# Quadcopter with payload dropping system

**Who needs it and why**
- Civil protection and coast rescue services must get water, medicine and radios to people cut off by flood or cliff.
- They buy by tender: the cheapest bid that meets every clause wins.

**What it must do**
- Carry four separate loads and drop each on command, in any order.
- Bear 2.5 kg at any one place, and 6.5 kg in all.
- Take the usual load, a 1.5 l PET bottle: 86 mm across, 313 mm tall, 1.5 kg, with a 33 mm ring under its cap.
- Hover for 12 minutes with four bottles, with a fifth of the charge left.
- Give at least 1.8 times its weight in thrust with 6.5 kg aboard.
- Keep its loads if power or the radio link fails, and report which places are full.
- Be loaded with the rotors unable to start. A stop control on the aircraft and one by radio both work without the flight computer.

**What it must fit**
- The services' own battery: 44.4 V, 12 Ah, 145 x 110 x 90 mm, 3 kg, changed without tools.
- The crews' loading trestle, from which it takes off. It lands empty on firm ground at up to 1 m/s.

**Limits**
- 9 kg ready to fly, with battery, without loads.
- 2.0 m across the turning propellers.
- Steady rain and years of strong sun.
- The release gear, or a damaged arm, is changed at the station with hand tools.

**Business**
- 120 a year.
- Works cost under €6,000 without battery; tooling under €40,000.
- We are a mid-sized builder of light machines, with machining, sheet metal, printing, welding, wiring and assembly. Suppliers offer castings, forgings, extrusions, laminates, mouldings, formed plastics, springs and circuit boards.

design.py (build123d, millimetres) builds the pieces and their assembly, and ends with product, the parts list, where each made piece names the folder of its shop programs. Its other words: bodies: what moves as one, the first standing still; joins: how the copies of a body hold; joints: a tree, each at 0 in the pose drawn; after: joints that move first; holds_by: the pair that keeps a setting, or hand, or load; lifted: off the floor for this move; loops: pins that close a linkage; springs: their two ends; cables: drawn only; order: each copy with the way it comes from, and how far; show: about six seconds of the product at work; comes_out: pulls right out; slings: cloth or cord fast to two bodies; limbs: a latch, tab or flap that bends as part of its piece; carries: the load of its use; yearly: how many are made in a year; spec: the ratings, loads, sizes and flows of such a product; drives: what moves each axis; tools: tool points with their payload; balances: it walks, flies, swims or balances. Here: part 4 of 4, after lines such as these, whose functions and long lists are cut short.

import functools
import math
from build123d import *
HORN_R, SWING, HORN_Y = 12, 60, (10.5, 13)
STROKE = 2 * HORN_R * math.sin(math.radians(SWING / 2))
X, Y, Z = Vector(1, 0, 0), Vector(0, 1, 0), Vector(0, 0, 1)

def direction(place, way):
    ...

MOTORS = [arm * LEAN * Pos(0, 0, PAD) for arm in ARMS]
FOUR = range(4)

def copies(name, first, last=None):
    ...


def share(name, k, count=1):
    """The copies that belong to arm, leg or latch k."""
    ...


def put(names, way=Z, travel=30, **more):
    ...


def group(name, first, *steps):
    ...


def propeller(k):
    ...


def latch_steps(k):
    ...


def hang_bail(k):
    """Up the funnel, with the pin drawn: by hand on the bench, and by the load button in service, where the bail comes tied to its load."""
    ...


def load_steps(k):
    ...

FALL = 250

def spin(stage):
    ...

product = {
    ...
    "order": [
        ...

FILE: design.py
        put(copies("Belly rail", 1, 2), -Z), put(copies("Rail screw", 1, 4), -Z),
        group("adapter", "Adapter plate-1", put("Mount socket-1", -Z), put(copies("Neck screw", 1, 4))),
        put("@adapter", -Z, 40), put(copies("Adapter screw", 1, 4), -Z),
        *[step for k in FOUR for step in latch_steps(k)],
        group("hood", "Rack hood-1", put("Cable gland-1"), put("Gland nut-1", -Z, 60), put(["Safety switch-1", "Load button-1"], -Y), put(["Toggle nut-1", "Button nut-1"], Y)),
        group("head", "Rack plate-1", put("Mount spigot-1"), put(copies("Neck screw", 5, 8), -Z)),
        group("rack", "Rack beam-1", put(copies("Beam grommet", 1, 2)), *[put(f"@latch {k + 1}", Y) for k in FOUR], put(copies("Fork screw", 1, 8), -Y, 40), *map(hang_bail, FOUR),
              put(copies("Load switch", 1, 4), -Y, 40), put(copies("Switch nut", 1, 4), -Y, 40), put(copies("Rack hanger", 1, 2), Z, 40), put(copies("Hanger screw", 1, 4), -Y, 40),
              *[put([f"Servo case-{k + 1}", f"Servo shaft-{k + 1}"], Y, 60) for k in FOUR], put(copies("Servo screw", 1, 16), Y),
              put(copies("Servo link", 1, 4), Y), put(copies("Servo horn", 1, 4), Y), put(copies("Horn screw", 1, 4), Y),
              put("@hood", Z, 130), put(copies("Hood screw", 1, 4), Z, 80), put("Release board-1"), put(copies("Tapping screw", 3, 6)),
              put("Turret lid-1"), put(copies("Tapping screw", 7, 8)), put("@head"), put(copies("Hanger screw", 5, 8))),
        put("@rack", -Z, 40), put("Lock bolt-1", -Y, 60), put("Lock nut-1", Y), put("Rack plug-1", -Z, 12),
        put("Battery-1", Z, 130), put(copies("Battery strap", 1, 2), in_place="tied"), put("Main plug-1", Z, 60),
        group("dome", "Dome-1", put("Hinge leaf-1", X), put("Dome catch-1", -Y), put("Dome catch-2", Y), put("Stay lug-1", Y), put("Stay lug-2", -Y)),
        put("@dome", Z, 80), put("Hinge bolt-1", Y, 60), put("Hinge nut-1", -Y), put(copies("Dome stay", 1, 2), in_place="tied"),
        *[step for k in FOUR for names in (propeller(k), f"Propeller cap-{k + 1}", share("Propeller screw", k, 4)) for step in [put(names, -direction(MOTORS[k], Z))]],
        *[step for k in FOUR for step in load_steps(k)],
    ],
    "show": [
        {"move": spin(1), "seconds": 1.2, "steady": True},
        {"move": {**spin(2), "release 2": SWING, "release 3": SWING}, "seconds": 1.2, "steady": True},
        {"move": {**spin(3), "drop 2": FALL, "drop 3": FALL}, "seconds": 1.2, "steady": True},
        {"move": {**spin(4), "release 1": SWING, "release 4": SWING}, "seconds": 1.2, "steady": True},
        {"move": {**spin(5), "drop 1": FALL, "drop 4": FALL}, "seconds": 1.2, "steady": True},
    ],
    "carries": [{"on": [f"Release pin-{k + 1}"], "newtons": 25} for k in FOUR],
    "spec": {"grams": 9000, "volts": 44.4, "watts": 2100, "run_hours": 0.2,
             "work": [{"drive": f"release {k + 1}", "by": "motor", "out": f"pin {k + 1}", "travel": STROKE, "newtons": 18, "rated": 500} for k in FOUR]},
}
